Subject: Driverless pallet truck

Hello,

We make driverless trucks and sell them through materials-handling dealers. They ask for a low-lift pallet truck that shuttles pallets between dock, store and production line without a driver. We plan 200 a year.

It must carry 2,000 kg centred 600 mm from the fork heel, lift it at least 100 mm within 5 s, and drive laden at 1.2 m/s or more. Floors are level concrete, with 3 % dock ramps up to 5 m long, in dry halls at 5 to 40 °C. It must run six hours between charges.

Pallets are open 800 x 1,200 and 1,000 x 1,200, entered from the short side. The tightest has 600 mm between its outer blocks, a 145 mm centre block and a 100 mm high opening. Loads stand up to 1,600 mm tall, pallet included, and the truck must still find its way. For lifts and doors, keep it within 2,250 mm long, 950 wide, 2,200 high and 600 kg empty.

Our docking charger serves 25.6 V packs. It meets the truck's right side, seen looking away from the forks, at two contact faces of 172 x 40 mm, one above the other at 87 mm centres, with their middle 264 mm above the floor.

People walk around these trucks, so ISO 3691-4 applies. Site staff must be able to read the truck's state, stop it and free it by hand. A dealer's fitter must level the forks with hand tools and change a battery alone. It should look like a finished machine in a showroom.

Factory cost should stay below €15,000, with all tooling below €50,000. We cut, bend, weld, machine, paint and assemble ourselves, and have regular suppliers for castings, forgings, mouldings, gears, hydraulics, rubber, drives, harnesses and electronics.

Regards,
Product management

# The design

## What two tonnes asks of a 600 kg truck

With the forks raised, the load rollers stand 1,363 mm from the drive wheel and the payload 310 mm short of the rollers.

- Drive wheel: 19.6 kN × 310/1,363 = 4.5 kN of payload, plus about 2.4 kN of truck, is 7 kN.
- Rollers: the other 15.2 kN is 7.6 kN a fork, 8.1 kN with the truck's share.
- Lift: forks, linkage and batteries weigh about 180 kg, so 2,180 × 9.81 = 21.4 kN.
- Ramp: 2,540 kg × 9.81 × (0.02 rolling + 0.03 slope) = 1.25 kN.
- Gantry: I assume a person pulls on it with 300 N.

## Choices at the brief's limits

| Question | Taken | Alternative | Why it loses |
|---|---|---|---|
| Carrying the load | Rollers in the forks | Counterweight 500 mm behind the front wheels | 2,000 × 600/500 = 2,400 kg, against 600 allowed |
| Steering | One driven wheel that steers | Two fixed driven wheels | The load rollers do not swivel, so every turn would drag them sideways |
| Springing | Castors sprung, drive wheel rigid | Drive wheel sprung at 2.4 kN | Grips 1.2 kN at a low friction of 0.5; the ramp asks 1.25 |
| Rods to the rollers | Pull | Push | A 24 mm hexagon, 954 mm between pins, buckles at 45 kN; the load is 42 |
| Batteries | In the lifting carriage | In the body | About 190 mm longer: 2,244 of 2,250 once the finger gap is opened |
| Covers | Vacuum-formed ABS | Injection moulded | One tool for a cover this size would take most of the €50,000 |

## Forks that fit the tightest pallet

The forks are 570 mm over all, with 230 mm between them. That leaves 15 mm a side at the outer blocks and 42 mm each side of the centre block. Lowered, they stand 85 mm high in the 100 mm opening. Each blade is folded from 6 mm S355.

## One ram lifts both ends

A 50 mm ram stands on the centre line. At 140 bar it gives 1,963 mm² × 14 MPa = 27.5 kN, against 21.4. The relief valve opens at 155 bar, or 30.4 kN.

Two crank levers and two upper links, all 155 mm between pins, form a parallelogram that keeps the carriage upright. Each lever's short arm pulls a rod, which swings the roller arm down. Taking the highest bogie load at the longest reach, the pull is 8.1 kN × 184/35.4 = 42 kN. The M24 x 1.5 thread sees 42,000/401 = 105 MPa. Left- and right-hand threads let a spanner level a fork on the built truck.

The 30 mm crank shaft ties the levers together. Under a lever it bends to 21 kN × 43 mm/2,650 mm³ = 340 MPa, so it is quenched and tempered 42CrMo4.

## Torque at the wheel

- **Traction:** 4.8 N m through 26:1, less 8 % loss, gives 115 N m rated, 280 peak. The level asks 57 N m (0.50 kN × 0.115 m) and the ramp 143. The gearbox carries 350 N m and 1,200 kg. At 690°/s the truck does 1.38 m/s.
- **Steering:** turning the laden wheel on the spot at a high friction of 0.7 takes 0.7 × 7,000 N × 75/√8 mm = 130 N m. A 400 W servo through 200:1 gives 200 after losses. The wheel sits on its steering axis, so drive torque does not turn it.
- **Lift:** 1,963 mm² × 30 mm/s is 3.5 l/min, which the 1.2 cc pump delivers at about 2,950 rpm. A check valve holds the load.

## Pieces and how they are made

At 200 a year the frame is profile cut and welded. Only surfaces that locate something are machined, and pin bores are reamed or bored in line after welding.

| Pieces | Material | Process |
|---|---|---|
| Frame webs and sides, ribs, lugs, carriage plates | S355, 8 to 15 mm | Laser cut, welded |
| Rear wall; floor; side walls | S355, 12; S235, 15; S235, 5 | Laser cut, welded |
| Crank levers | S355, 30 | Plasma cut, faced, bored |
| Drive carrier | S355, 20 | Cut; both gear seats milled in one set-up |
| Pins, crank shaft | 42CrMo4 | Turned, ground |
| Rods, eyes, clevises | 42CrMo4 | Sawn or milled bar, threaded |
| Ring gear, pinion | 42CrMo4 | Turned, hobbed |
| Hood, skirt, console, head shell | ABS, 3 to 4 mm | Vacuum formed, routed; needs draft and rounded edges |
| Posts, arch | S235 box tube | Sawn; mandrel bent |
| Screen housing, most brackets | S235 sheet | Laser cut, folded |
| Charging plate, strips | PA6 V0, brass | Milled; laser cut |

Ram, power pack, wheel gearbox, motors, slewing ring, castors, rollers, batteries and all electronics but one I/O board are bought.

## Seeing, stopping, charging

The navigation lidar looks out above 1,930 mm. A raised 1,600 mm load tops out at about 1,705. A safety scanner watches the nose, and a pressure-sensitive edge wraps the bumper. There are two stop buttons, a red battery isolator, an 18.5 inch screen and a console with a manual selector.

Two 12.8 V, 150 Ah batteries in series give 25.6 V. The brass strips sit in a nylon plate on the right wall, where the charger expects them.

## Cables that cross moving joints

The battery leads pass a rubber-trimmed window in the rear wall and hang in a loop for the lift. The motor cables loop over the steered motor. P-clips hold both loops at each end. One short hose joins power pack and ram. The fork-tip sensor leads run in steel tubes inside the forks.

## Assembly and service

1. Weld the chassis and ream its pin bores before the side walls close it.
2. Fit electrics, castors, ram and fork frame, with the rollers and rods already in their arms.
3. Lower the finished drive unit onto its seats; four M12 screws hold it.
4. Add gantry, console, skirt and bumper, then the harnesses, lids and hood.

A battery comes out upward once the lid, one clamp and the leads and ties on it are off.

## Check against the brief

- **2,000 kg at 600 mm:** met on ram force, 27.5 kN against 21.4; the forks still need a load test.
- **Lift:** met on time, 4 s of the 5 allowed; the height isn't shown. The forks rise 120 mm, but they touch a pallet with a 100 mm opening only after 15 mm, so the load rises 105 mm less the sag under 2 t. Rod stretch, pin play and fork bending have to be added up, then measured; if they pass 5 mm, the ram and linkage need more stroke.
- **Speed:** met nose first, 1.38 m/s; forks first, the truck is held to 0.3.
- **Ramp:** met on peak torque. 143 N m is above the continuous rating, so motor heating is to be tested.
- **Six hours:** not shown. 3.84 kWh allows 640 W on average, but laden travel takes 0.50 kN × 1.38 m/s = 690 W at the wheel, before losses and electronics. Product management must say how much of the six hours is laden travel; if the energy sum then falls short, the batteries must grow. A full run is to be tested.
- **Charger:** met, 25.6 V and the given contact faces.
- **Pallets:** met. Steering into a 15 mm side gap is to be tested.
- **Load height:** met, about 225 mm to spare.
- **Size:** met, 2,031 x 850 x 1,995 mm, or 2,054 long with the wider finger gap.
- **Mass:** met on an estimate of 540 kg; to be weighed.
- **5 to 40 °C:** to be tested.
- **ISO 3691-4:** missed at the fork end and in the finger gaps; the rest is to be assessed. Travelling forks first, no safety-rated sensor looks ahead, so pick-up places need low speed and marked zones. The safety controller gets safe speed and direction from the drives, and stops the truck if it goes forks first faster than the standard's 0.3 m/s, laden or empty. A second safety scanner must watch the fork path; its place, its wiring and its view past carriage and forks have to be worked out, and it adds to the factory cost.
- **State, stop and freeing by hand:** met with power, by screen, buttons and manual mode; missed without power. The load does come down: a 6 mm hex key, which has yet to be added to the truck's parts, reaches a lowering screw on the power pack through a 12 mm hole in the left wall. With the electric valve alone, a raised load would stay up. Release screws on the brake free the wheel for towing, but they lie under the hood, and the steering has no way to turn the wheel straight by hand. Site staff must reach both without taking off the hood; how to do so on a motor that turns with the wheel has to be worked out.
- **Fitter:** met. The rods turn with a spanner and a battery weighs 17.5 kg.
- **Showroom look:** for the dealers to judge; the formed covers serve it.
- **Cost and tooling:** not costed. Laser-cut plate, four formed covers and bought drive units serve them.

Weak spots that stay open:

- The crank shaft is cross-drilled near its highest stress; the notch stress at the holes has to be worked out, and the shaft needs a fatigue test.
- The carriage keeps a 25 mm finger gap to the rear wall along its sides, but the tray's middle and the ram's column plates come within 8 to 15 mm, the ram's barrel within 2, and the feet of its cheeks and lugs within 6 of the floor plate. Carriage and ram must stand 23 mm further from the wall, which brings the barrel to 25 mm, and the lift switches, which reach to 2 mm from the tray, must sense an upper link inside the body instead. The linkage's anchors, the lift hose and the cable loops have to be worked out to follow.
- The rigid drive wheel passes floor joints straight into the frame; the shock on welds and electronics is to be measured.
- The cable loops need a life test.

Not yet in the model that follows:

- Guarding the fork end and opening the finger gaps: both hold up release, because people walk around the truck.
- Releasing the brake and turning the wheel by hand from outside the hood, and the hex key for lowering a load: these hold up release too, because the brief asks for freeing by hand.

design.py (build123d, millimetres) builds the pieces and their assembly, and ends with product, the parts list, where each made piece names the folder of its shop programs. Its other words: bodies: what moves as one, the first standing still; joins: how the copies of a body hold; joints: a tree, each at 0 in the pose drawn; stops: copies that meet at the end of a range; loops: pins that close a linkage; couples: gears, screws, belts and cables; rolls: how it runs on the floor; springs: their two ends; order: each copy with the way it comes from, and how far; show: about six seconds of the product at work; along: threaded on before the wire is fixed; carries: the load of its use; yearly: how many are made in a year; spec: the ratings, loads, sizes and flows of such a product; drives: what moves each axis; tools: tool points with their payload; unit: two parts of one bought reducer or screw; harnesses: wires and cables with their ends, holds and runs, cut to length. Part 1 of 5:

FILE: design.py
"""Driverless 2 t low-lift pallet truck. +x is the truck's left, the forks point to +y, the floor is z = 0.

Frame plates and covers are drawn from the truck's datum (centre line, floor, fork heel); turned and bought pieces about their own axes.
A corner of an outline is (u, v), or (u, v, radius) where it is rounded.
"""
import contextlib
import functools
import math

from build123d import *


# ---- Body
HALF_W = 380
BACK_Y = -242  # inner face of the rear wall
SEAM_Y = -560  # where skirt and side wall meet
SIDE_TOP = 930
FLOOR_Z, FLOOR_T = 46, 15
FLOOR_TOP = FLOOR_Z + FLOOR_T
SIDE_T = 5
SIDE_IN = HALF_W - SIDE_T
SIDE_EDGE = [(SEAM_Y, 342), (-475, 364, 8), (-462, 720, 2000), (-443, 916, 28), (-355, 928, 300), (BACK_Y, SIDE_TOP)]  # the side wall's edge under the hood
GAP = 1.5  # between covers
POST_X, POST_Y, POST_W, POST_D, POST_WALL, POST_R = 320, -272, 40, 60, 3, 4

# ---- Vacuum-formed covers
COVER_T, HOOD_T = 4, 3.5  # walls as formed
HOOD_X, DRAFT = 376.5, 1.1  # half width at the corner, and the draft behind it
# height, nose y, crease x and y, corner y, rise from crease to corner
HOOD_LEVELS = [(280, -671, 263, -628, -556, 0), (378, -671, 263, -628, -556, 22), (392, -676, 265, -632.4, -561.4, 22), (402, -676.2, 266.5, -632.4, -561.5, 22), (1030, -572, 333, -529, -500.1, 0)]
HOOD_CREASE_R, HOOD_CORNER_R, HOOD_EDGE_R = 24, 16, 12
HOOD_TOP = [(0, -550, 967), (300, -550, 967), (0, BACK_Y, 1006)]
SHOULDER = [(380, -430, 951), (380, BACK_Y, 960), (335, BACK_Y, 1001)]
SHOULDER_CORNER = [(300, -548, 969), (380, -516, 932), (380, -450, 949)]
HOOD_HEM = [(0, 316), (267, 316, 40), (390, 346)]  # lower edge, seen from the front
SCOOP, SCOOP_DEPTH = [(-620, 300), (-540, 300), (-480, 438), (-620, 396)], 3  # the sunk lower band runs round the corner, and out on the side
RECESS = [(0, 632), (115, 632, 34), (190, 920)]  # rim of the sunk centre, seen from the front
RECESS_FLOOR, BADGE_FIELD = [(590, -635.4), (930, -579)], [(590, -616), (930, -608.4)]  # height, y on the centre line
RECESS_R, BADGE_R = 1050, 1400  # the flatter badge field meets the floor in an arched crease
NOTCH = [(0, 860), (199, 860, 26), (253, 1020)]  # opening for the console
DECK_OPENING = [(234, -560), (284, -304, 8)]
SKIRT_BAND = (-682, 267, -637)  # nose y, crease x and y
SKIRT_BELT = [(0, -753), (85, -753, 14), (140, -703, 12), (292, -677, 16), (363, -614, 16), (HALF_W, SEAM_Y)]
LEDGE = [(0, -753, 203), (300, -753, 203), (0, SEAM_Y, 294)]
SCAN_SLOT = (704, 42, 151)  # length, height, centre height
NOSE_SCREW = (61, 117)
CONSOLE_FRONT = [(840, -599), (940, -581), (1040, -535)]  # height, y on the centre line; the cheeks lean back in a facet
CONSOLE_R, CONSOLE_FLANK = 900, (-525, 968)  # bow of the front; where the flanks begin, and their lower edge
DECK = [(0, -540, 986), (300, -540, 986), (0, BACK_Y, 1014)]
DECK_TRAY = (155, -372, 160, 110, 14)  # x, y, width, length, depth
DECK_SCREW_Y = -264
PANEL_AT, PANEL_TILT = (0, -527, 941), 60
PANEL_W, PANEL_H, PANEL_T, PANEL_SCREW_X = 284, 92, 5, 131
HEAD_Z, HEAD_TOP, HEAD_T = 1731, 1928, 3
HEAD_PLAN = [(0, -489, 110), (118, -421, 60), (198, -355, 18), (198, -232, 16), (0, -232)]
HEAD_ROOF = [(98, 0, HEAD_TOP), (197, 0, 1860), (98, 100, HEAD_TOP)]
CAMERA_SLOT = (24, 96, 1860)  # width, height, centre height
LIDAR_Y, BEACON_Y, CAMERA_DIP = -388, -414, 15
HEAD_SCREW = (-314, 1760)
HEAD_VENT, HEAD_HOLES = (32, -348, 26), [(85, -345), (75, -412)]  # in the underside: a slot (x, y, width) and four holes
ARCH_TOP = 1751  # centre line
STOP_AT = (356, -356)  # shoulder stop buttons, x and y
LIGHT_BAR_AT, LIGHT_BAR_LEAN, LIGHT_BAR_PITCH = (332, 714), 0.055, 180
LIGHT_BAR_LEDS = [(27 * (k - 2.5), 0) for k in range(6)]
BUTTON_HOLE, BUTTON_KEY = 22.3, (3.2, 13)  # IEC 60947-5-1 D22: hole, and the width and reach of its key notch
ISOLATOR_AT, ISOLATOR_SCREWS, BUTTONS = (-96, 0), [(0, 27), (0, -27)], [(-43 + 47 * k, v) for v in (21, -21) for k in range(4)]
BUTTON_WINDOW = (-62, 117, -39, 39, 10)  # in the console, so that the nuts clamp the 5 plate alone
CONSOLE_SCREW, CONSOLE_HEEL, CONSOLE_RIB_X = (32, 995), 950, 44
HOOD_BRACKET_X, HOOD_BRACKET_TIP, HOOD_BRACKET_Z, HOOD_SCREW_X = 373.7, -516, (465, 730), 352
SKIRT_BRACKET_AT = 0.55  # share of the way along the belt's long facet

# ---- Chassis
WALL_T, WALL_X = 12, 378  # thickness
WALL_BACK = BACK_Y + WALL_T
GRILLE_AT, GRILLE_RINGS, GRILLE_SLOT, GRILLE_STUD, GRILLE_D, GRILLE_T = (-355, 849), (15.5, 25.5, 35.5), 5, 35.75, 84, 1
VENT, VENT_STEP, VENT_COUNT, VENT_W = ((-418, 376), (-395, 427)), (38, 10), 4, 7
WEB_T, WEB_GAP, WEB_TOP = 10, 32, 235
RIB_T, RIB_DEPTH = 12, 50  # ribs lead the ram's 0.9 kNm into floor and webs, at about 45 MPa
SHELF_Z, SHELF_T = 256, 15
SEAT_X, SEAT_LENGTH, SEAT_T = (200, 258), 160, 14  # the drive carrier's seats, faced after welding
CASTOR_AT, CASTOR_TRAIL, CASTOR_D, CASTOR_W, CASTOR_H, CASTOR_HOLES = (280, -492), 40, 100, 40, 135, (80, 60)
CASTOR_WELL = 2 * CASTOR_TRAIL + CASTOR_D + 20  # opening in the floor plate
CASTOR_RELIEF = [(CASTOR_AT[1] + 80, FLOOR_Z), (CASTOR_AT[1] + 60, 83, 15), (SEAM_Y, 83)]  # the side wall arches over the swivelling tyre, behind the bumper
BUMPER = [(143, -795, 40), (398, -630, 80), (398, -182)]  # inner face of the band
BUMPER_T, BUMPER_H, EDGE_DEPTH = 4, 40, 23
BUMPER_SIDE_SCREWS, BUMPER_TAB_SCREW, EDGE_LEAD = [(-384, 101), (-264, 101)], (100, -775), (-320, 72)
SCANNER_Y, SCANNER_W, SCANNER_SCREW_X, TRAY_Z, TRAY_BACK, BAFFLE = -706, 62, 20, 129, -632, (332, 185)
CHARGER_AT, CHARGER_SIZE, CHARGER_SCREWS = (-366, 264), (216, 180, 28), (180, 152)
STRIP_SIZE, STRIP_PITCH, STRIP_SCREW_PITCH, STRIP_SUNK = (172, 40, 8), 87, 131, 6
CONTACT_POST = (16, 22, 8)  # shank, across flats, head height
CABLE_WINDOW, TRIM_LIP = (-200, 565, 82, 170), 4  # x, z, width, height; the carriage hides it at every height

# ---- Castor suspension
# Each castor is sprung and the drive wheel is not, so the payload presses on the drive wheel: 2.4 kN empty, 7 kN with 2 t.
PAD_T, PAD_GAP, GUIDE_D, GUIDE_FOOT_D, GUIDE_SPIGOT, SPRING_TRAVEL = 12, 2, 30, 38, 24, 12
SLEEVE_D, SLEEVE_Z, SLEEVE_L, GUIDE_CAP_D, GUIDE_CAP_T = 46, 184, 100, 38, 8
GUIDE_FOOT, GUIDE_TOP = CASTOR_H + PAD_T, SLEEVE_Z + SLEEVE_L + SPRING_TRAVEL
SPRING_WIRE, SPRING_OD, SPRING_COILS, SPRING_FREE = 9, 68, 6, 123  # 54 N/mm, 0.76 kN on a level floor
SPRING_FITTED = SHELF_Z - GUIDE_FOOT

# ---- Forks (for 800 x 1200 and 1000 x 1200 open pallets) and carriage
FORK_X, FORK_W, FORK_TOP, FORK_H, FORK_T, FORK_BEND = 200, 170, 85, 55, 6, 7.5  # 570 over all: 15 a side between the outer blocks of an EN 13698-1 pallet
FORK_START, FORK_STEP, FORK_TIP, HEEL_Y = -160, 755, 1208, -12
FORK_IN = FORK_TOP - FORK_T
FLANGE_STEP = (565, 3)  # from here on the flanges are this much deeper
ROD_SLOT = (24, 100)  # width and end of the slot that the rod rises into
TIP_PLAN, TIP_T, TIP_NOSE, TIP_BEVEL = [(85, FORK_STEP), (85, 1090, 700), (56, FORK_TIP - 5)], 8, (54.7, FORK_TIP, 6), 4
TIP_KEEL = [(FORK_STEP - 1, 11), (905, 14), (FORK_TIP, 51)]
ROLLER_WINDOW, BOSS_WINDOW, TIP_SENSOR_Y, TIP_SENSOR_SCREW = (104, 888, 1057), (24, 48), 1130, 40
KEEPER, KEEPER_T, BOSS_T = [(-28, FORK_TOP), (0, 38, 7), (28, FORK_TOP)], 6, 8
BOSS_X = FORK_W / 2 - TIP_T - BOSS_T
HEEL_T, WING_X, WING_TOP, CARRIAGE_TOP, LUG_FRONT = 10, 310, 288, 580, -220
CARRIAGE_FRONT = WALL_BACK + 25  # ISO 13854 gap for fingers
HEEL_IN = HEEL_Y - HEEL_T
CHEEK_X, CHEEK_T = 243, 15
LUG_X = 2 * FORK_X - CHEEK_X - CHEEK_T
HORN_TOP = 658
CHEEK_HORN = [(-60, CARRIAGE_TOP, 3), (-83, HORN_TOP, 6), (CARRIAGE_FRONT, HORN_TOP)]
BATTERY_TRAY_Z, BATTERY_TRAY_T, COLUMN_X, COLUMN_T, LID_T = 200, 8, 38, 12, 3
COLUMN_TOE, CROSS_DEPTH = -140, 100  # ribs under the columns and a cross member lead the ram's 3.7 kNm edgewise into the crank lugs
LID_SCREWS, COLUMN_MID, COLUMN_TOP = [(-38, CARRIAGE_TOP), (-186, HORN_TOP)], COLUMN_X + COLUMN_T / 2, CARRIAGE_TOP - LID_T
BATTERY_AT, BATTERY_SIZE, BATTERY_PEGS, BATTERY_POLE, BATTERY_PORT = (147, -118), (178, 174, 292), [(-47, -40), (47, 20)], (55, 40), (62, 0)  # the poles stand 46 clear of the clamp
BATTERY_TOP = BATTERY_TRAY_Z + BATTERY_TRAY_T + BATTERY_SIZE[2]
POLE_D, POLE_H, POLE_LEADS = 24, 10, {(1, 1): (-1, 1), (1, -1): (-1, 0), (2, 1): (1, 0), (2, -1): (0, -1)}  # battery and pole: the way its lead leaves
PLUS_TIE = (75, -54)  # a tie on each battery holds the plus lead straight, clear of the edges of the column plates' windows
CLAMP_Y, CLAMP_W, CLAMP_T = -151, 30, 5
TRAY_FRONT, SENSING_GAP = LUG_FRONT + 5, 2  # the lift switches sense this edge at half their reach
PALLET_SENSOR_Z, PALLET_SENSOR_SUNK, LEAD_HOLE, LEAD_HOLE_D = 120, 2, (-60, 52), 14
# The tip sensor's lead runs in a steel tube, stitch welded into the blade's inner corner and along the cheek, under the pivot boss.
CONDUIT_D, CONDUIT_WALL, CONDUIT_R, CONDUIT_Z, CONDUIT_DIP, SENSOR_LEAD_D = 8, 1.5, 32, 74.6, 33.8, 3
CONDUIT = [(0, CONDUIT_Z), (665, CONDUIT_Z, CONDUIT_R), (748, CONDUIT_DIP, CONDUIT_R), (817, CONDUIT_DIP, CONDUIT_R), (900, CONDUIT_Z, CONDUIT_R), (1000, CONDUIT_Z)]
CONDUIT_X = FORK_X - FORK_W / 2 + TIP_T + CONDUIT_D / 2

# ---- Lift linkage, as (y, z) with the forks down
# With 2 t on the forks the ram pushes 21.4 kN, each rod pulls up to 42 kN, each upper link takes 4.1 kN and each bogie 8.1 kN.
# The rod's pull bears on its bushes with 42 to 58 MPa, and bends their 25 pins to 255 MPa at most.
LIFT = 120
CRANK, LEVER_REACH, CRANK_ARM, LEVER_T, SHAFT_D = (-190, 41), 143, 35.5, 30, 30
# Each lever bears on the shaft with its own bore. Its two welded hubs stand clear of the shaft and pass only torque, to spring pins close to the bushes.
HUB_D, HUB_BORE, HUB_L, HUB_BEVEL, HUB_FLAT, HUB_MOUTH = 44, SHAFT_D + 0.5, 26, 3, 15, 14  # flat and mouth let the clevis pass
HUB_X, HUB_TURN = (LEVER_T + HUB_L) / 2, 43  # the mouth, in degrees up from +y
LOCK_X, LOCK_TURN = 32, HUB_TURN + 90  # spring pins, from the lever's middle and square to the mouth
LOCK_PIN = (8, 45, 1.5)  # ISO 8752: diameter, length, wall; two to a lever, 1280 Nm
ANCHOR = (CRANK[0] - LEVER_REACH, CRANK[1] + LIFT / 2)
CRANK_LEAD = math.radians(43)  # with the arm's lead it keeps the forks level all the way up
CRANK_PIN = (CRANK[0] + CRANK_ARM * math.sin(CRANK_LEAD), CRANK[1] + CRANK_ARM * math.cos(CRANK_LEAD))
LINK_END, LINK_T = (CARRIAGE_FRONT + 30, 630), 15
LINK_ANCHOR = (LINK_END[0] - LEVER_REACH, LINK_END[1] + LIFT / 2)
LINK_X = CHEEK_X + CHEEK_T + 1
PIVOT, BOGIE = (783, 66), (967, 40)
PIN_D = 25  # every pin that the rod or the ram loads
ARM_CRANK, ARM_LEAD = 36, math.radians(8)
ROD_PIN = (PIVOT[0] + ARM_CRANK * math.sin(ARM_LEAD), PIVOT[1] - ARM_CRANK * math.cos(ARM_LEAD))
ROD_SPAN = math.dist(CRANK_PIN, ROD_PIN)
ROD_D, ROD_PITCH, ROD_THREAD, ROD_START, ROD_ENGAGED, ROD_NUT = 24, 1.5, 52, 41, 30, (36, 12)  # screwed into clevis and eye and locked, 105 MPa in the thread
# The clevis' thread is left-handed and the eye's right-handed, so the rod levels its fork in place: 3.9 of tip height to a quarter turn, two turns either way.
ROD_FLATS, ROD_TURNED = 24, ROD_THREAD + 5  # hexagon bar: a spanner reaches it anywhere under the raised fork
ROD_EYE, ROD_EYE_NOSE, ROD_EYE_CHAMFER, ROD_EYE_HOLE = (92, 36, 80), 20, 9, 36
CLEVIS, CLEVIS_NOSE, CLEVIS_SLOT = (55, 38, 90), 19, (LEVER_T + 1, 22)
ARM_X, ARM_T, ARM_R, BRIDGE_T, SPACER_T = 47, 15, 19, 10, 4  # the arm is faced to 124 +-0.1 outside after welding
ARM_NOSE = (ROD_PIN[0] - 8, TIP_KEEL[0][1] + ARM_R)  # centre of the nose that backs the rod pin against its pull, level with the fork's keel
ROLLER_D, ROLLER_W, ROLLER_REACH, ROCKER_X, ROCKER_T = 80, 70, 52, 36, 10  # the rockers are faced: the bogie is 92 +-0.2 in the arm's 94
RAM_FOOT, RAM_HEAD, RAM_D, RAM_LUG_X, RAM_LUG_T, RAM_PORT = (-195, 225), (-195, 525), 50, 16, 12, (24, -73, 50)
PLAY = 0.04  # taken off every pin that runs in a bush
SEAT_L, SEAT_PRESS = 9, {20: 0.035, 25: 0.04}  # a pin that is fitted in the open is a press fit under its head, so that it turns in the bush only
BUSH_OD = {20: 23, 25: 28, 30: 34}
BUSHES = [(20, 10), (20, 15), (25, 15), (25, 20), (25, 30), (30, 15)]  # bore, length
CIRCLIP = {20: (19, 1.2, 1.3), 25: (23.9, 1.2, 1.3), 30: (28.6, 1.5, 1.6)}  # DIN 471: groove, thickness, groove width
CIRCLIP_RING = {20: (4, 2.6, 2, 4, 3.6), 25: (4.4, 3, 2, 4, 4.2), 30: (5, 3.5, 2, 4, 4.2)}  # lug, back, plier hole, lug width, gap
# A pin through raw plates is long enough for their upper limit. DIN 988 shims, chosen at assembly from none to twice the one drawn, leave the end play.
SHIM, END_PLAY = {20: (28, 2), 25: (35, 2), 30: (42, 2.5)}, 0.5  # outside, thickness
SHIMMED_PINS = {"Link pin": (20, LINK_X + LINK_T - CHEEK_X), "Anchor pin": (PIN_D, WEB_GAP + 2 * WEB_T), "Ram foot pin": (PIN_D, 2 * (RAM_LUG_X + RAM_LUG_T)), "Ram head pin": (PIN_D, 2 * (COLUMN_X + COLUMN_T))}  # diameter, stack
PINS = {**{name: (d, stack + SHIM[d][1] + END_PLAY) for name, (d, stack) in SHIMMED_PINS.items()}, "Crank pin": (PIN_D, CLEVIS[0] + END_PLAY),
        "Rod pin": (PIN_D, 2 * (ARM_X + ARM_T) + END_PLAY), "Bogie pin": (20, 2 * (ARM_X + ARM_T) + END_PLAY)}  # diameter, grip
SLIP_PINS, LOCK_OFFSET, LOCK_NOTCH = ("Link pin", "Anchor pin", "Ram head pin"), 7, 10.5  # pushed in by hand inside the frames; an M6 screw's head in a notch of the pin's head keeps each from turning

# ---- Drive unit
DRIVE_Y, WHEEL_D, WHEEL_W, WHEEL_PCD, WHEEL_SEAT = -465, 230, 75, 80, -25
COUNTER_X, HELICAL_RATIO, BEVEL_RATIO = -90, 4, 6.5
MODULE, RING_TEETH, PINION_TEETH, BACKLASH, PLANET_RATIO = 3, 90, 18, 0.2, 40
STEER_X = -MODULE * (RING_TEETH + PINION_TEETH) / 2
GEAR_Z, GEAR_W, GEAR_PCD, HUB_PCD, SLEW_PCD, MOTOR_PCD, BRAKE_PCD, PLANET_PCD, SERVO_PCD = 280, 25, 192, 140, 217, 180, 112, 100, 70
PINION_Z, PINION_W, PINION_HUB, PINION_RECESS = 278, 30, 17, 8
CARRIER_Z, CARRIER_T, CARRIER_SCREWS = 309, 20, (482, 120)
CARRIER_TOP = CARRIER_Z + CARRIER_T
SLEW_SUNK, SLEW_SEAT, SLEW_SPIGOT, PLANET_SEAT = 3, 240.06, (109.94, 5), 62.03  # pilots, with 0.03 to 0.06 of play
SLEW_Z = CARRIER_TOP - SLEW_SUNK
PLATE_Z, PLATE_T = SLEW_Z + 30, 15
MOTOR_Z, MOTOR_H, BRAKE_H, PLANET_H, SERVO_H = PLATE_Z + PLATE_T, 190, 48, 110, 125
MOTOR_PILOT = 80
MOTOR_STUDS = [(u, -108, 100) for u in (-25, 0, 25)]
STOP_SEAT = 15.97  # reamed under size for the 16 m6 stop pins
STEER_STOP, STEER_STOP_ANGLE, HOME_FOOT = 138, 102, (188, 14)
PACK_AT, PACK_SCREW_X = (290, BACK_Y, 335), 20
PACK_RELEASE, RELEASE_HOLE = (-56, 48, 10), 12  # hand lowering screw: y, x and height on the pack's side; a 6 mm hex key reaches it through the left wall

# ---- Gantry
POST_FOOT, JOINT_Z, JOINT_GAP, POST_SCREW_X, POST_SCREW_Z = 830, 1403, 1, 356, (850, 890, 930)
POST_FRONT, POST_IN, POST_OUT = POST_Y - POST_D / 2, POST_X - POST_W / 2, POST_X + POST_W / 2
ARCH_KINK, ARCH_LEAN, ARCH_R, ARCH_HOLE_X, CABLE_HOLE = 1520, 11, 80, 125, 25
FOOT_OUTLINE, FOOT_SCREWS = [(236, JOINT_Z - 1), (POST_IN, JOINT_Z - 1), (POST_IN, 1445), (290, 1445), (236, 1419)], [(x, y) for x in (252, 280) for y in (-15, 15)]
HOUSING_Z, HOUSING_T, BAR_T, BACK_SCREW_X = 1096, 2, 10, 200
SCREEN_Z, BEZEL, GLASS, SCREEN_CUTOUT, VESA = 1250, (466, 291), (410, 230), (440, 250), 100  # VESA MIS-D
SCREEN_LEAD_Z = 1170
LAMP_Z, LAMP_SIZE, LAMP_PITCH, LAMP_HOLE = 1261, (56, 110, 32), 84, 12
HEAD_PLATE_X, MOUNT_Y, MOUNT_TOP, MOUNT_T, CAMERA_SCREW_Z, BEACON_SCREW_X = 194, -437, 1868, 5, (1824, 1846), 20
LEVEL_GAP, LEVEL_T, LEVEL_SCREWS, LIDAR_SCREW_X, LIDAR_CAP_Z = 6, 5, [(-31, -31), (31, -31), (0, 44)], 20, 1984
LIDAR_Z = MOUNT_TOP + LEVEL_GAP + LEVEL_T

# ---- Electrics, as (x, z) on the rear wall or the panel
PLATE_GAP, E_PANEL, E_PANEL_T = 8, (-235, 235, 690, 945), 5
E_PANEL_Y = BACK_Y - PLATE_GAP - E_PANEL_T
E_PANEL_SCREWS = [(-224, 701), (224, 701), (-224, 812), (224, 812), (22, 934)]
RAIL_X, RAIL_Y, RAIL_Z, RAIL_SCREW_X, MOUNT_H = 245, -385, 810, 268, 5
BOARD_AT, BOARD_SIZE, BOARD_HOLES, BOARD_LIFT = (-112, 752), (190, 96, 1.6), (180, 86), 8
BOARD_PLUGS = {"J1": (5, 68, 40), "J2": (16, -36, 40), "J3": (4, 16, 40), "J4": (8, 41, 40), "J5": (6, 45, -40), "J6": (9, -24, -40), "J7": (10, -62, -40)}  # JST XH: pins, u, v
CLIP_W, CLIP_T, LEAD_BRACKET_HOLES, LEAD_BRACKET_SCREWS = 12, 2, (38, 76), [(-16, 0), (-32, 0)]  # rubber-lined P-clips hold the cables on both sides of the lift and the steering
LEAD_BRACKETS = {"minus": (-222, 400), "signals": (-183, 672), "motor": (-40, 640)}
CLAMP_CLIPS, RAIL_CLIP_Y = [(x, -190) for x in (-213, -187, -161)], -300
MOTOR_CLIPS = {"phases": (18, -101, -35), "signals": (-34, -75, 60)}  # screws, from the middle of the brake's top
LIFT_SENSORS = [(-120, BATTERY_TRAY_Z + BATTERY_TRAY_T / 2 + k * LIFT) for k in (0, 1)]
# width, height, depth; face; places; M8 studs; sockets as (u, v, width, height)
UNITS = {
    "Traction controller": ((150, 150, 48), BACK_Y, [(-50, 545)], {"B-": (-40, -55), "B+": (50, -55), "U": (0, 0), "V": (25, 0), "W": (50, 0)}, {"can": (-58, 5, 18, 14), "encoder": (-30, 0, 16, 12), "brake": (-35, 30, 12, 12)}),
    "Steering drive": ((60, 130, 45), BACK_Y, [(-295, 525)], {}, {"can": (-10, 50, 18, 12), "encoder": (10, 18, 18, 12), "motor": (10, -12, 24, 16), "supply": (-10, -48, 22, 12)}),
    "Fuse block": ((140, 40, 35), BACK_Y, [(-276, 320), (96, 420)], {way: (28 * k - 56, 0) for k, way in enumerate(("feed", 1, 2, 3, 4))}, {}),
    "Negative bar": ((168, 30, 35), BACK_Y, [(-115, 385)], {k: (28 * k - 70, 0) for k in range(6)}, {}),
    "Contactor": ((50, 70, 60), BACK_Y, [(100, 600), (188, 600), (-305, 195)], {"top": (8, 22), "low": (8, -22)}, {"coil": (-15, 0, 10, 12)}),
    "Precharge resistor": ((28, 20, 16), BACK_Y, [(150, 525)], {}, {"leads": (0, 0, 14, 12)}),
    "Wake-up diode": ((44, 36, 24), BACK_Y, [(-300, 88)], {}, {"leads": (0, 0, 14, 12)}),
    "Wake-up fuse": ((52, 24, 30), BACK_Y, [(-312, 126)], {"feed": (14, 0), 1: (-14, 0)}, {}),
    "Computer": ((170, 110, 55), E_PANEL_Y, [(132, 880)], {}, {"io": (-55, -10, 44, 14), "lan": (-10, -35, 17, 16), "imu": (-50, -38, 18, 10), "usb": (20, 0, 18, 10), "screen": (58, 0, 14, 8), "battery": (-12, -2, 16, 14)}),
    "Ethernet switch": ((90, 70, 35), E_PANEL_Y, [(158, 745)], {}, {"supply": (-30, -22, 12, 14), "pc": (-30, 12, 17, 16), "lidar": (0, 12, 17, 16), "scanner": (30, 12, 17, 16)}),
    "Safety controller": ((70, 100, 60), E_PANEL_Y, [(-35, 885)], {}, {"io": (0, -15, 66, 14), "coils": (18, -39, 26, 14), "bus": (-14, 12, 34, 14), "console": (10, 38, 42, 14), "brake": (-18, -39, 18, 14), "precharge": (20, 12, 14, 14)}),
    "DC converter": ((100, 100, 45), E_PANEL_Y, [(-160, 885)], {}, {"in": (-32, -35, 14, 14), "out": (10, -5, 66, 14), "key": (34, -35, 12, 14)}),
    "Attitude sensor": ((40, 40, 22), E_PANEL_Y, [(50, 735)], {}, {"usb": (0, 0, 14, 8)}),
}


# ======== Drawing aids
X, Y, Z = Vector(1, 0, 0), Vector(0, 1, 0), Vector(0, 0, 1)
SIDES = (1, -1)
CLEAR = {3: 3.4, 4: 4.5, 5: 5.5, 6: 6.6, 8: 9, 10: 11, 12: 13.5}
PITCH = {3: 0.5, 4: 0.7, 5: 0.8, 6: 1, 8: 1.25, 10: 1.5, 12: 1.75}


def plan(z):
    return Plane.XY.offset(z)


def side(x):
    """Sketch plane with u = y and v = z."""
    return Plane.YZ.offset(x)


def front(y):
    """Sketch plane with u = x and v = z, facing the hood end."""
    return Plane.XZ.offset(-y)


def corner(before, at, after):
    """Start, middle and end of the arc that rounds a corner."""
    p = Vector(at[:2])
    if len(at) < 3:
        return [p]
    a, b = (Vector(before[:2]) - p).normalized(), (Vector(after[:2]) - p).normalized()
    half = math.acos(a.dot(b)) / 2
    return [p + a * (at[2] / math.tan(half)), p + (a + b).normalized() * (at[2] / math.sin(half) - at[2]), p + b * (at[2] / math.tan(half))]


def track(points, closed=False):
    """Lines and arcs through the corners."""
    n = len(points)
    turns = [corner(points[k - 1], p if closed or 0 < k < n - 1 else p[:2], points[(k + 1) % n]) for k, p in enumerate(points)]
    edges = []
    for k, turn in enumerate(turns):
        if len(turn) == 3:
            edges.append(Edge.make_three_point_arc(*turn))
        if (closed or k < n - 1) and (turn[-1] - turns[(k + 1) % n][0]).length > 1e-6:
            edges.append(Edge.make_line(turn[-1], turns[(k + 1) % n][0]))
    return Wire(edges)


def sketch(points, plane=Plane.XY):
    turning = sum(a[0] * b[1] - a[1] * b[0] for a, b in zip(points, [*points[1:], points[0]]))
    return Face(track(points if turning > 0 else points[::-1], True)).moved(plane.location)


def both(half):
    """A symmetric outline from its half; sharp points on the centre line drop out."""
    own = [p for p in half if p[0] or len(p) == 3]
    return own + [(-p[0], *p[1:]) for p in own[::-1] if p[0]]


def rect(u0, u1, v0, v1, r=0):
    return [(u, v, r) if r else (u, v) for u, v in ((u0, v0), (u1, v0), (u1, v1), (u0, v1))]


def centred(w, h, r=0, u=0, v=0):
    return rect(u - w / 2, u + w / 2, v - h / 2, v + h / 2, r)


def inset(points, by, closed=True):
    """The same corners moved to the left of their direction of travel, with concentric radii."""
    moved, n = [], len(points)
    for k, p in enumerate(points):
        a, b = Vector(p[:2]) - Vector(points[k - 1][:2]), Vector(points[(k + 1) % n][:2]) - Vector(p[:2])
        a, b = (b if k == 0 and not closed else a).normalized(), (a if k == n - 1 and not closed else b).normalized()
        q = Vector(p[:2]) + Z.cross(a + b) * (by / (1 + a.dot(b)))
        moved.append((q.X, q.Y, *(r - math.copysign(1, a.cross(b).Z) * by for r in p[2:])))
    return moved


def ring(pcd, count, start=0):
    return [(pcd / 2 * math.cos(math.radians(start + 360 * k / count)), pcd / 2 * math.sin(math.radians(start + 360 * k / count))) for k in range(count)]


def facet(points):
    """The plane through three points, facing up."""
    a, b, c = map(Vector, points)
    normal = (b - a).cross(c - a)
    return Plane(a, x_dir=b - a, z_dir=normal if normal.Z > 0 else -normal)


def meet(plane, point, along):
    point = Vector(point)
    return point + along * ((plane.origin - point).dot(plane.z_dir) / along.dot(plane.z_dir))


def flip(v, s):
    v = Vector(v)
    return Vector(s * v.X, v.Y, v.Z)


def at(point, axis=Z, x_dir=None):
    """A place whose z runs along axis."""
    axis = Vector(axis).normalized()
    x_dir = Vector(x_dir) if x_dir else (Y if abs(axis.X) > 0.9 else X)
    return Plane(Vector(point), x_dir=x_dir - axis * x_dir.dot(axis), z_dir=axis).location


# Features: each works on the part that is being built.
def pad(points, plane, depth, mode=Mode.ADD):
    extrude(sketch(points, plane), depth, dir=plane.z_dir, mode=mode)


def pocket(points, plane, depth):
    pad(points, plane, depth, Mode.SUBTRACT)


def bosses(d, spots, plane, depth, mode=Mode.ADD):
    extrude([Face(Wire.make_circle(d / 2)).moved(plane.location * Pos(*spot)) for spot in spots], depth, dir=plane.z_dir, mode=mode)


def holes(d, spots, plane, depth):
    bosses(d, spots, plane, depth, Mode.SUBTRACT)


def spin(points, mode=Mode.ADD):
    """Revolves an outline of (radius, z) about z."""
    revolve(sketch(points, Plane.XZ), Axis.Z, mode=mode)


def strip(points, t, plane, width):
    """Bent sheet: points run along one face, and the metal lies to their left."""
    pad(points + inset(points, t, False)[::-1], plane, width)


def slot(a, b, width):
    a, b = Vector(a), Vector(b)
    u = (b - a).normalized() * (width / 2)
    return [(p.X, p.Y, width / 2) for p in (a - u - Z.cross(u), b + u - Z.cross(u), b + u + Z.cross(u), a - u + Z.cross(u))]


def belt(*circles):
    """The outline drawn taut round circles (u, v, radius) that are listed anticlockwise."""
    def tangent(a, b):
        return math.atan2(b[1] - a[1], b[0] - a[0]) - math.acos((a[2] - b[2]) / math.dist(a[:2], b[:2]))
    points = []
    for k, c in enumerate(circles):
        start = tangent(circles[k - 1], c)
        quarter = (tangent(c, circles[(k + 1) % len(circles)]) - start) % math.tau / 4
        points += [(c[0] + c[2] / math.cos(quarter) * math.cos(start + j * quarter), c[1] + c[2] / math.cos(quarter) * math.sin(start + j * quarter), c[2]) for j in (1, 3)]
    return points


def sleeve(bore, d, z0, z1, c=0.5):
    """Half section of a chamfered bush, or of a pin if bore is 0."""
    inside = [(bore / 2 + c, z1), (bore / 2, z1 - c), (bore / 2, z0 + c), (bore / 2 + c, z0)] if bore else [(0, z1), (0, z0)]
    return [(d / 2 - c, z0), (d / 2, z0 + c), (d / 2, z1 - c), (d / 2 - c, z1), *inside]


O = [(0, 0)]


# ======== Covers
def hood_x(y):
    return HOOD_X + (y - SEAM_Y) * math.tan(math.radians(DRAFT))


PANEL = Plane(PANEL_AT, x_dir=X, z_dir=(0, -math.sin(math.radians(PANEL_TILT)), math.cos(math.radians(PANEL_TILT))))
HOOD_FACET = facet([(*HOOD_LEVELS[-2][2:4], HOOD_LEVELS[-2][0]), (hood_x(HOOD_LEVELS[-2][4]), HOOD_LEVELS[-2][4], HOOD_LEVELS[-2][0] + HOOD_LEVELS[-2][5]), (*HOOD_LEVELS[-1][2:4], HOOD_LEVELS[-1][0])])
LIGHT_BARS = [at(flip(meet(HOOD_FACET, (LIGHT_BAR_AT[0], 0, LIGHT_BAR_AT[1]), Y), s), flip(HOOD_FACET.z_dir, s), flip(meet(HOOD_FACET, HOOD_FACET.origin + (LIGHT_BAR_LEAN, 0, 1), Y) - HOOD_FACET.origin, s)) for s in SIDES]
STOPS = [at(flip(meet(facet(SHOULDER), STOP_AT, Z), s), flip(facet(SHOULDER).z_dir, s)) for s in SIDES]
PANEL_SCREWS = [(s * PANEL_SCREW_X, 0) for s in SIDES]
PANEL_HOLES = PANEL_SCREWS + [(ISOLATOR_AT[0] + u, ISOLATOR_AT[1] + v) for u, v in ISOLATOR_SCREWS]
LIGHT_BAR_SCREWS = [(s * LIGHT_BAR_PITCH / 2, 0) for s in SIDES]
DECK_SCREW = at(meet(facet(DECK), (0, DECK_SCREW_Y), Z), facet(DECK).z_dir)
# What the router trims away
HOOD_HEM_CUT = both([(0, 270), (HOOD_HEM[-1][0], 270), *HOOD_HEM[::-1]])
HOOD_SIDE_CUT = [*inset([(SEAM_Y, 270), (*SIDE_EDGE[0], 3), *SIDE_EDGE[1:-1], (BACK_Y + 20, SIDE_TOP)], GAP, False), (BACK_Y + 20, 270)]
HOOD_SIDES = [Plane(Pos(s * HOOD_X, SEAM_Y) * Rot(0, 0, s * DRAFT) * Pos(0, -SEAM_Y) * side(0).location) for s in SIDES]
HOOD_TOP_CUT = both([(0, DECK_OPENING[0][1]), *DECK_OPENING, (POST_X + POST_W / 2 + 2, DECK_OPENING[1][1], 6), (POST_X + POST_W / 2 + 2, BACK_Y + 20), (0, BACK_Y + 20)])
SKIRT_TOP_CUT = both([*[(p[0], p[1] - GAP, *p[2:]) for p in HOOD_HEM], (HOOD_HEM[-1][0], 400), (0, 400)])
SKIRT_SLOT = centred(SCAN_SLOT[0], SCAN_SLOT[1], SCAN_SLOT[1] / 2, v=SCAN_SLOT[2])
CONSOLE_CHIN = [(150, NOTCH[0][1] + GAP), (NOTCH[1][0] - GAP, NOTCH[0][1] + GAP, 25), (233, CONSOLE_FLANK[1], 8), (340, CONSOLE_FLANK[1])]
CONSOLE_CUTS = [[(s * p[0], *p[1:]) for p in [*CONSOLE_CHIN, (340, 830), (150, 830)]] for s in SIDES]
HEAD_SLOT = centred(CAMERA_SLOT[0], CAMERA_SLOT[1], CAMERA_SLOT[0] / 2)
HEAD_FACE = Plane(Pos(0, -469, CAMERA_SLOT[2]) * Rot(CAMERA_DIP, 0, 0) * Plane.XZ.location).offset(-30)
HEAD_NOTCH = rect(POST_Y - POST_D / 2 - 1, POST_Y + POST_D / 2 + 1, HEAD_Z - 30, ARCH_TOP + POST_W / 2 + 1, 5)
LIDAR_HOLE = centred(76, 76, 38, v=LIDAR_Y)  # with room to level the lidar


def bowed(z, nose, crease, corner_at, back, wall, rise=0):
    """A level of hood or skirt: a bowed front, two slanted facets that may rise outward, and straight sides."""
    flare = corner_at[0] + (back - corner_at[1]) * math.tan(math.radians(DRAFT))
    with BuildSketch() as level:
        with BuildLine():
            ThreePointArc((-crease[0], crease[1]), (0, nose), crease)
            Polyline(crease, corner_at, (flare, back), (-flare, back), (-corner_at[0], corner_at[1]), (-crease[0], crease[1]))
        make_face()
        fillet(level.vertices().group_by(Axis.Y)[1], HOOD_CORNER_R)
        fillet(level.vertices().group_by(Axis.Y)[0], HOOD_CREASE_R)
    edges = []
    for edge in sorted(level.edges(), key=lambda e: math.atan2((e @ 0.5).X + 1, (nose + back) / 2 - (e @ 0.5).Y) % math.tau):
        way = math.copysign(1, (edge @ 0.5 - Vector(0, (nose + back) / 2)).cross(edge % 0.5).Z)
        spots = [edge @ t + Z.cross(edge % t) * (way * wall) + Z * (z + rise * max(abs((edge @ t).X) - crease[0], 0) / (corner_at[0] - crease[0])) for t in (0, 0.5, 1)][::int(way)]
        spots = [Vector(math.copysign(flare - wall, p.X), back, p.Z) if p.Y > back - wall - 0.1 else p for p in spots]
        edges.append(Edge.make_line(spots[0], spots[2]) if edge.geom_type == GeomType.LINE else Edge.make_three_point_arc(*spots))
    return Wire(edges)


def crowned(levels, radius, wall, half=330):
    """All that lies behind a bowed front."""
    faces = []
    for z, y in levels:
        edge = y + radius - math.sqrt((radius - wall) ** 2 - half ** 2)
        with BuildSketch(plan(z)) as level:
            with BuildLine():
                ThreePointArc((-half, edge), (0, y + wall), (half, edge))
                Polyline((half, edge), (half, 0), (-half, 0), (-half, edge))
            make_face()
        faces.append(level.sketch.face().outer_wire())
    return Solid.make_loft(faces, ruled=True)


def funnel(narrow, wide):
    return Solid.make_loft([narrow.outer_wire(), wide.outer_wire()], ruled=True)


def edges_on(part, planes, wall):
    return [e for e in part.edges() if any(all(abs((e @ t - p.origin).dot(p.z_dir) + wall) < 0.01 for t in (0, 0.5, 1)) for p in planes)]


@functools.cache
def hood_body(wall=0):
    """The hood's outside, or with a wall its inside; it runs on past the trimmed edges."""
    back = BACK_Y + 30
    tops = [facet(HOOD_TOP), *(facet([flip(p, s) for p in points]) for points in (SHOULDER, SHOULDER_CORNER) for s in SIDES)]
    lean = Plane((0, -630, RECESS[0][1]), x_dir=X, z_dir=(0, -1, 0.19))
    rim = both([(p[0], p[1] - RECESS[0][1], *p[2:]) for p in RECESS])
    recess = funnel(*(sketch(inset(rim, -1.2 * d - 1.56 * wall), lean.offset(d)) for d in (-24 - wall, 20))) - (crowned(RECESS_FLOOR, RECESS_R, wall) & crowned(BADGE_FIELD, BADGE_R, wall, 320))
    lean = Plane((0, -578, NOTCH[0][1]), x_dir=X, z_dir=(0, -1, 0.22))
    rim = both([(NOTCH[1][0] + 19, 22, 30), (NOTCH[2][0] + 13, 190)])
    bevel = funnel(*(sketch(inset(rim, -1.6 * d - 1.89 * wall), lean.offset(d)) for d in (-16 - wall, 30)))
    flanks = [Plane(Pos(s * HOOD_X, SEAM_Y) * Rot(0, 0, -s * DRAFT) * Pos(0, -SEAM_Y) * side(0).location) for s in SIDES]
    scoops = [funnel(*(sketch(inset(SCOOP, -3 * d - 3.16 * wall), plane.offset(s * d)) for d in (-SCOOP_DEPTH - wall, 2))) for s, plane in zip(SIDES, flanks)]
    with BuildPart() as body:
        add(Solid.make_loft([bowed(z, nose, (x, y), (hood_x(corner_y), corner_y), back + 2 * wall, wall, rise) for z, nose, x, y, corner_y, rise in HOOD_LEVELS], ruled=True))
        for top in tops:
            split(bisect_by=top.offset(-wall), keep=Keep.BOTTOM)
        fillet([e for e in edges_on(body, tops, wall) if e.center().Y < back - 1], HOOD_EDGE_R - wall)
        add(recess, mode=Mode.SUBTRACT)
        add(bevel, mode=Mode.SUBTRACT)
        lip = [e for e in body.edges(Select.NEW) if abs(e.center().X) > RECESS[-1][0] - 5]
        face = body.faces().sort_by_distance((0, HOOD_LEVELS[0][1], RECESS[0][1] - 100))[0]
        fillet([e for e in face.edges() if RECESS_FLOOR[0][0] < e.center().Z < NOTCH[0][1] and abs(e.center().X) < NOTCH[1][0]], 8 - wall)
        fillet([body.edges().sort_by_distance(e @ 0.5)[0] for e in lip], 8 - wall)
        add(scoops, mode=Mode.SUBTRACT)
    return body.part


def make_hood():
    outside, inside = hood_body(), hood_body(HOOD_T)
    with BuildPart() as hood:
        add(outside)
        split(bisect_by=front(BACK_Y - 1))
        split(bisect_by=plan(HOOD_HEM[0][1] - 5))
        add(inside, mode=Mode.SUBTRACT)
        pocket(HOOD_HEM_CUT, front(0), 800)
        for plane in HOOD_SIDES:
            pocket(HOOD_SIDE_CUT, plane.offset(-60), 120)
        pocket(both(NOTCH), front(-520), 200)
        pocket(HOOD_TOP_CUT, plan(958), 100)
        for bar, stop in zip(LIGHT_BARS, STOPS):
            holes(CLEAR[4], LIGHT_BAR_SCREWS, Plane(bar).offset(2), -10)
            holes(10, O, Plane(bar).offset(2), -10)
            holes(BUTTON_HOLE, O, Plane(stop).offset(2), -10)
    return hood.part


@functools.cache
def skirt_body(wall=0):
    back = SEAM_Y + 30
    flare = Vector(SKIRT_BELT[-1]) + (Vector(SKIRT_BELT[-1]) - Vector(SKIRT_BELT[-2][:2])) * 0.6
    nose, x, y = SKIRT_BAND
    band = Solid.make_loft([bowed(z, nose, (x, y), (HALF_W - 1, SEAM_Y - 5), back + 2 * wall - 10, wall) for z in (150, 370)], ruled=True)
    with BuildPart() as body:
        pad(inset([(-flare.X, flare.Y), *[(-p[0], *p[1:]) for p in SKIRT_BELT[-2:0:-1]], *SKIRT_BELT[1:-1], (flare.X, flare.Y)], wall, False), plan(30), 320)
        split(bisect_by=facet(LEDGE).offset(-wall), keep=Keep.BOTTOM)
        fillet([e for e in edges_on(body, [facet(LEDGE)], wall) if e.center().Y < SEAM_Y], 8 - wall)
        add(band)
    return body.part


def make_skirt():
    outside, inside = skirt_body(), skirt_body(COVER_T)
    with BuildPart() as skirt:
        add(outside)
        split(bisect_by=front(SEAM_Y - 1))
        split(bisect_by=plan(FLOOR_TOP + 0.5))
        pocket(SKIRT_TOP_CUT, front(0), 800)
        add(inside, mode=Mode.SUBTRACT)
        pocket(SKIRT_SLOT, front(-600), 200)
        holes(CLEAR[5], [(s * NOSE_SCREW[0], NOSE_SCREW[1]) for s in SIDES], front(-700), 100)
    return skirt.part


@functools.cache
def console_body(wall=0):
    (x0, y0), (x1, y1) = DECK_OPENING[0], DECK_OPENING[1][:2]
    flank = [(x0 - GAP - 1.03 * wall + (x1 - x0) * (y - y0) / (y1 - y0), y) for y in (-640, BACK_Y + 30)]
    x, y, w, length, depth = DECK_TRAY
    nose = crowned(CONSOLE_FRONT, CONSOLE_R, wall)
    well = rect(-PANEL_W / 2 - 6, PANEL_W / 2 + 6, -PANEL_H / 2 - 3, 120, 10)
    mouth = inset(well, -130)
    with BuildPart() as body:
        add(funnel(*(sketch(both([(u + (975 - z) * math.tan(math.radians(DRAFT + 0.2)), v) for u, v in flank]), plan(z)) for z in (CONSOLE_FRONT[0][0], 1035))))
        add(nose, mode=Mode.INTERSECT)
        split(bisect_by=facet(DECK).offset(-wall), keep=Keep.BOTTOM)
        fillet([e for e in body.edges() if e.center().Y < BACK_Y and e.center().Z > CONSOLE_FRONT[0][0] + 1], 9 - wall)
        add(funnel(sketch(inset(well, -0.31 * wall), PANEL.offset(-wall)), sketch(inset(mouth, -0.31 * wall), PANEL.offset(90 - wall))), mode=Mode.SUBTRACT)
        fillet(body.edges(Select.NEW), 8 - wall)
        for s in SIDES:  # two trays in the deck
            top = Plane(at(meet(facet(DECK), (s * x, y), Z), facet(DECK).z_dir)).offset(-wall)
            add(funnel(*(sketch(inset(centred(w, length, 30), -d - 0.41 * wall), top.offset(d)) for d in (-depth, 2))), mode=Mode.SUBTRACT)
            fillet([e for e in edges_on(body, [top], 0) if abs(e.center().X - s * x) < w / 2 + 5 and abs(e.center().Y - y) < length / 2 + 5], 10 - wall)
    return body.part


def make_console():
    outside, inside = console_body(), console_body(COVER_T)
    with BuildPart() as console:
        add(outside)
        split(bisect_by=front(BACK_Y - 1))
        split(bisect_by=plan(CONSOLE_CHIN[0][1]))
        add(inside, mode=Mode.SUBTRACT)
        for cut in CONSOLE_CUTS:
            pocket(cut, front(CONSOLE_FLANK[0]), 200)
        holes(BUTTON_HOLE, [ISOLATOR_AT], PANEL.offset(2), -8)
        pocket(rect(*BUTTON_WINDOW), PANEL.offset(2), -8)
        holes(CLEAR[6], O, Plane(DECK_SCREW).offset(2), -10)
        holes(CLEAR[5], PANEL_HOLES, PANEL.offset(2), -10)
    return console.part


@functools.cache
def head_body(wall=0):
    roofs = [plan(HEAD_TOP), *(facet([flip(p, s) for p in HEAD_ROOF]) for s in SIDES)]
    with BuildPart() as body:
        add(funnel(*(sketch(inset(both(HEAD_PLAN), wall + (z - HEAD_Z) * math.tan(math.radians(DRAFT))), plan(z)) for z in (HEAD_Z - 5 * wall, HEAD_TOP + 10))))
        for roof in roofs:
            split(bisect_by=roof.offset(-wall), keep=Keep.BOTTOM)
        fillet(edges_on(body, roofs, wall), 9 - wall)
    return body.part

def make_head_shell():
    outside, inside = head_body(), head_body(HEAD_T)
    with BuildPart() as shell:
        add(outside)
        add(inside, mode=Mode.SUBTRACT)
        pocket(LIDAR_HOLE, plan(HEAD_TOP - 10), 20)
        pocket(HEAD_SLOT, HEAD_FACE, 60)
        pocket(HEAD_NOTCH, side(-250), 500)
        holes(CLEAR[5], [HEAD_SCREW], side(-250), 500)
    return shell.part


def make_hood_bracket():
    with BuildPart() as bracket:
        strip([(HOOD_BRACKET_X, HOOD_BRACKET_TIP), (HOOD_BRACKET_X, BACK_Y, 6), (HOOD_SCREW_X - 10, BACK_Y)], 3, plan(-20), 40)
        holes(CLEAR[6], [(HOOD_SCREW_X, 0)], front(BACK_Y), 3)
    return bracket.part


def make_skirt_bracket():
    with BuildPart() as bracket:
        strip([(0, 45), (0, 0, 6), (32, 0)], 3, side(-20), 40)
        holes(CLEAR[6], [(0, 20)], plan(0), 3)
    return bracket.part


SKIRT_FACET = Vector(SKIRT_BELT[3][:2]) - Vector(SKIRT_BELT[2][:2])
SKIRT_BRACKETS = [at(flip(Vector(*SKIRT_BELT[2][:2], FLOOR_TOP) + SKIRT_FACET * SKIRT_BRACKET_AT + Z.cross(SKIRT_FACET.normalized()) * (COVER_T + 0.1), s), Z, flip(SKIRT_FACET, s) * s) for s in SIDES]


def make_button_plate():
    with BuildPart() as plate:
        pad(both([(PANEL_W / 2 - 10, -PANEL_H / 2, 4), (PANEL_W / 2 + 5, 0, 110), (PANEL_W / 2 - 10, PANEL_H / 2, 4)]), plan(0), PANEL_T)
        holes(BUTTON_HOLE, [ISOLATOR_AT, *BUTTONS], plan(0), PANEL_T)
        for u, v in BUTTONS:
            pocket(rect(u - BUTTON_KEY[0] / 2, u + BUTTON_KEY[0] / 2, v, v + BUTTON_KEY[1]), plan(0), PANEL_T)
        holes(CLEAR[5], PANEL_HOLES, plan(0), PANEL_T)
    return plate.part


def make_console_rib():  # takes a blow on the isolator into the rear wall
    deck = facet(DECK).offset(-COVER_T - 3)
    root, tip = (meet(deck, (0, y), Z) for y in (BACK_Y - 3, -480))
    with BuildPart() as rib:
        pad([(root.Y, CONSOLE_HEEL), (root.Y, root.Z, 6), (tip.Y, tip.Z), (tip.Y, tip.Z - 15, 5)], side(0), 3)
    return rib.part


def make_console_bracket():
    deck, face = facet(DECK).offset(-COVER_T), PANEL.offset(-COVER_T)
    crest, toe = meet(deck, face.origin, face.y_dir), face.origin - face.y_dir * (PANEL_H / 2)
    with BuildPart() as bracket:
        strip([(BACK_Y, CONSOLE_HEEL), (BACK_Y, meet(deck, (0, BACK_Y), Z).Z, 6), (crest.Y, crest.Z, 7), (toe.Y, toe.Z)], 3, side(-50), 100)
        pad(centred(PANEL_W, PANEL_H, 4), face, -3)
        pocket(centred(236, 74, 8), face, -3)
        holes(CLEAR[5], PANEL_SCREWS, face, -3)
        holes(CLEAR[6], O, Plane(DECK_SCREW), -10)
        holes(CLEAR[6], [(s * CONSOLE_SCREW[0], CONSOLE_SCREW[1]) for s in SIDES], front(BACK_Y), 3)
    return bracket.part


# ======== Chassis
def mirrored(spots):
    return [(s * u, v) for s in SIDES for u, v in spots]


def unit_screws(face, only=None):
    return [(x + s * (size[0] / 2 + 7), z) for name, (size, y, places, *_) in UNITS.items() if y == face and only in (None, name) for x, z in places for s in SIDES]


def make_floor_plate():
    (nose_x, nose_y, _), (bump_x, bump_y, _) = BUMPER[:2]
    with BuildPart() as plate:
        pad(both([(nose_x - 10, nose_y + 2, 40), (SIDE_IN, bump_y - 8, 30), (SIDE_IN, WALL_BACK + 4)]), plan(FLOOR_Z), FLOOR_T)
        holes(320, [(0, DRIVE_Y)], plan(FLOOR_Z), FLOOR_T)
        for s in SIDES:
            pocket(slot((s * CASTOR_AT[0], CASTOR_AT[1]), (s * bump_x, CASTOR_AT[1]), CASTOR_WELL), plan(FLOOR_Z), FLOOR_T)
            pocket(centred(WEB_GAP, 180, 3, s * FORK_X, WALL_BACK), plan(FLOOR_Z), FLOOR_T)
        holes(CLEAR[5], mirrored([(SCANNER_SCREW_X, SCANNER_Y)]), plan(FLOOR_Z), FLOOR_T)
        holes(CLEAR[6], [tuple((p * Pos(0, 20)).position)[:2] for p in SKIRT_BRACKETS], plan(FLOOR_Z), FLOOR_T)
        holes(6, mirrored([BUMPER_TAB_SCREW]), plan(FLOOR_Z), FLOOR_T)
    return plate.part


def make_rear_wall():
    face = front(WALL_BACK)
    with BuildPart() as wall:
        pad(both([(WALL_X, FLOOR_TOP), (WALL_X, 962), (POST_X + 10, 1006), (280, 1012)]), face, WALL_T)
        for s in SIDES:  # ways for the levers and links
            pocket(centred(WEB_GAP, 290, 3, s * FORK_X, FLOOR_TOP), face, WALL_T)
            pocket(centred(LINK_T + 5, 180, 3, s * (LINK_X + LINK_T / 2 + 1.5), LINK_ANCHOR[1]), face, WALL_T)
        pocket(centred(*CABLE_WINDOW[2:], 20, *CABLE_WINDOW[:2]), face, WALL_T)
        pocket(centred(64, 40, 12, 4, RAM_FOOT[1] + RAM_PORT[2] + 6), face, WALL_T)
        holes(CLEAR[8], mirrored([(POST_SCREW_X, z) for z in POST_SCREW_Z]), face, WALL_T)
        holes(CLEAR[6], mirrored([CONSOLE_SCREW, *[(HOOD_SCREW_X, z) for z in HOOD_BRACKET_Z]]), face, WALL_T)
        holes(CLEAR[10], [(PACK_AT[0] + s * PACK_SCREW_X, PACK_AT[2]) for s in SIDES], face, WALL_T)
        holes(5, [*unit_screws(BACK_Y), *E_PANEL_SCREWS, *mirrored([(RAIL_SCREW_X, RAIL_Z)]), *[(x + u, z + v) for x, z in LEAD_BRACKETS.values() for u, v in LEAD_BRACKET_SCREWS]], face, WALL_T)
        holes(12, LIFT_SENSORS, face, WALL_T)
    return wall.part


STRIP_SCREWS = centred(STRIP_SCREW_PITCH, STRIP_PITCH)


def grille_slots():
    with BuildSketch() as slots:
        for r in GRILLE_RINGS[::-1]:
            Circle(r + GRILLE_SLOT / 2)
            Circle(r - GRILLE_SLOT / 2, mode=Mode.SUBTRACT)
        for turn in (0, 90):
            Rectangle(3 * GRILLE_RINGS[-1], GRILLE_SLOT, turn, mode=Mode.SUBTRACT)
        fillet(slots.vertices(), 1)
        Circle(8)
    return slots.sketch


def make_grille():
    slots = grille_slots()
    with BuildPart() as grille:
        bosses(GRILLE_D, O, plan(0), GRILLE_T)
        extrude(slots, GRILLE_T, dir=Z, mode=Mode.SUBTRACT)
    return grille.part


def side_wall(charger):
    slots = side(0).location * Pos(*GRILLE_AT) * grille_slots()
    with BuildPart() as wall:
        pad([(BACK_Y, FLOOR_Z), *CASTOR_RELIEF, *SIDE_EDGE], side(0), SIDE_T)
        extrude(slots, SIDE_T, dir=X, mode=Mode.SUBTRACT)
        for k in range(VENT_COUNT):
            pocket(slot(*(Vector(end) + Vector(VENT_STEP) * k for end in VENT), VENT_W), side(0), SIDE_T)
        holes(CLEAR[8], BUMPER_SIDE_SCREWS, side(0), SIDE_T)
        if charger:
            holes(5, centred(*CHARGER_SCREWS, 0, *CHARGER_AT), side(0), SIDE_T)
            holes(44, [(CHARGER_AT[0] + u, CHARGER_AT[1] + v) for u, v in STRIP_SCREWS], side(0), SIDE_T)  # air round the live studs
            holes(16, [EDGE_LEAD], side(0), SIDE_T)
        else:
            holes(RELEASE_HOLE, [(PACK_AT[1] + PACK_RELEASE[0], PACK_AT[2])], side(0), SIDE_T)
    return wall.part


def make_left_wall():
    return side_wall(False)


def make_right_wall():
    return side_wall(True)


def lock_screw(spot, d):
    """Where the M6 screw stands that keeps a slip pin from turning."""
    return spot[0] + d / 2 + LOCK_OFFSET, spot[1]


def pin_seat(spot, d, t):
    holes(d, [spot], side(0), t)
    holes(6, [lock_screw(spot, d)], side(0), t)


def make_frame_web():
    with BuildPart() as web:
        pad([(BACK_Y, FLOOR_TOP), (-400, FLOOR_TOP), (-385, 135, 20), (-280, WEB_TOP, 10), (BACK_Y, WEB_TOP)], side(0), WEB_T)
        pin_seat(ANCHOR, PIN_D, WEB_T)
    return web.part


def make_frame_side():  # carries the drive unit, and arches over the castor
    y, top, ahead = CASTOR_AT[1], CARRIER_Z - SEAT_T, DRIVE_Y - SEAT_LENGTH / 2
    with BuildPart() as plate:
        pad([(BACK_Y, FLOOR_TOP), (y + 88, FLOOR_TOP), (y + 70, 120, 20), (y - 70, 120, 20), (y - 88, FLOOR_TOP), (y - 120, FLOOR_TOP), (ahead - 15, top, 6),
             (ahead + SEAT_LENGTH + 10, top, 10), (-280, WEB_TOP, 20), (BACK_Y, WEB_TOP)], side(0), WEB_T)
        holes(PIN_D, [ANCHOR], side(0), WEB_T)
        holes(44, [(CHARGER_AT[0] - STRIP_SCREW_PITCH / 2, CHARGER_AT[1] - STRIP_PITCH / 2)], side(0), WEB_T)  # a socket reaches the charging stud
    return plate.part


def make_carrier_seat():
    with BuildPart() as seat:
        pad(rect(*SEAT_X, -SEAT_LENGTH / 2, SEAT_LENGTH / 2, 4), plan(0), SEAT_T)
        holes(12, [(CARRIER_SCREWS[0] / 2, s * CARRIER_SCREWS[1] / 2) for s in SIDES], plan(0), SEAT_T)
    return seat.part


WEB_IN = FORK_X - WEB_GAP / 2 - WEB_T


def make_wall_rib():
    with BuildPart() as rib:
        pad(both([(70, BACK_Y - RIB_DEPTH, 60), (WEB_IN, BACK_Y - 24), (WEB_IN, BACK_Y)]), plan(RAM_FOOT[1]), -RIB_T)
    return rib.part


def make_ram_rib():
    with BuildPart() as rib:
        pad(rect(BACK_Y - RIB_DEPTH + 5, BACK_Y, FLOOR_TOP, RAM_FOOT[1] - RIB_T), side(0), RIB_T)
    return rib.part


WEB_OUT = FORK_X + WEB_GAP / 2 + WEB_T


def make_castor_shelf():
    with BuildPart() as shelf:
        pad(rect(WEB_OUT, SIDE_IN, SEAM_Y + 5, -400), plan(0), SHELF_T)
        holes(SLEEVE_D + 0.3, [CASTOR_AT], plan(0), SHELF_T)
    return shelf.part


def make_link_lug():
    y, z = LINK_ANCHOR
    with BuildPart() as lug:
        pad([(BACK_Y, z - 38), (BACK_Y, z + 38), (y - 25, z + 22, 20), (y - 25, z - 22, 20)], side(0), CHEEK_T)
        pin_seat(LINK_ANCHOR, 20, CHEEK_T)
    return lug.part


def make_ram_lug():
    y, z = RAM_FOOT
    with BuildPart() as lug:
        pad([(WALL_BACK, 110), (WALL_BACK + 12, 110), (WALL_BACK + 18, z - 38, 10), (y + 26, z - 28, 16), (y + 26, z + 24, 16), (WALL_BACK, z + 24)], side(0), RAM_LUG_T)
        holes(PIN_D, [RAM_FOOT], side(0), RAM_LUG_T)
    return lug.part


def make_scanner_tray():
    nose = SKIRT_BELT[0][1] + COVER_T
    with BuildPart() as tray:
        strip([(nose + 30, TRAY_Z), (nose, TRAY_Z, 6), (nose, FLOOR_TOP)], 3, side(-74), 148)
        pad(both([(74, nose + 12), (84, nose + 12), (134, -694), (288, -668), (BAFFLE[0] - 2, TRAY_BACK)]), plan(TRAY_Z), -3)
        pocket(centred(SCANNER_W + 2, SCANNER_W + 2, 6, v=SCANNER_Y), plan(TRAY_Z), -3)
        pocket(rect(-24, 24, SCANNER_Y, TRAY_BACK - 8, 6), plan(TRAY_Z), -3)  # the scanner's leads go down with it
        holes(CLEAR[5], mirrored([NOSE_SCREW]), front(nose), -3)
    return tray.part


def make_scanner_baffle():
    with BuildPart() as baffle:
        pad(both([(BAFFLE[0], FLOOR_TOP), (*BAFFLE, 6)]), front(TRAY_BACK), -3)
        pocket(centred(70, 30, 10, 160, FLOOR_TOP + 20), front(TRAY_BACK), -3)  # for the scanner's leads
    return baffle.part


BUMPER_LINE = [(-p[0], *p[1:]) for p in BUMPER[::-1]] + BUMPER
BUMPER_FACE = inset(BUMPER_LINE, -BUMPER_T, False)


def make_bumper_band():
    with BuildPart() as band:
        strip(BUMPER_FACE, BUMPER_T, plan(FLOOR_Z), BUMPER_H)
        holes(16, [EDGE_LEAD], side(-HALF_W), -40)
    return band.part
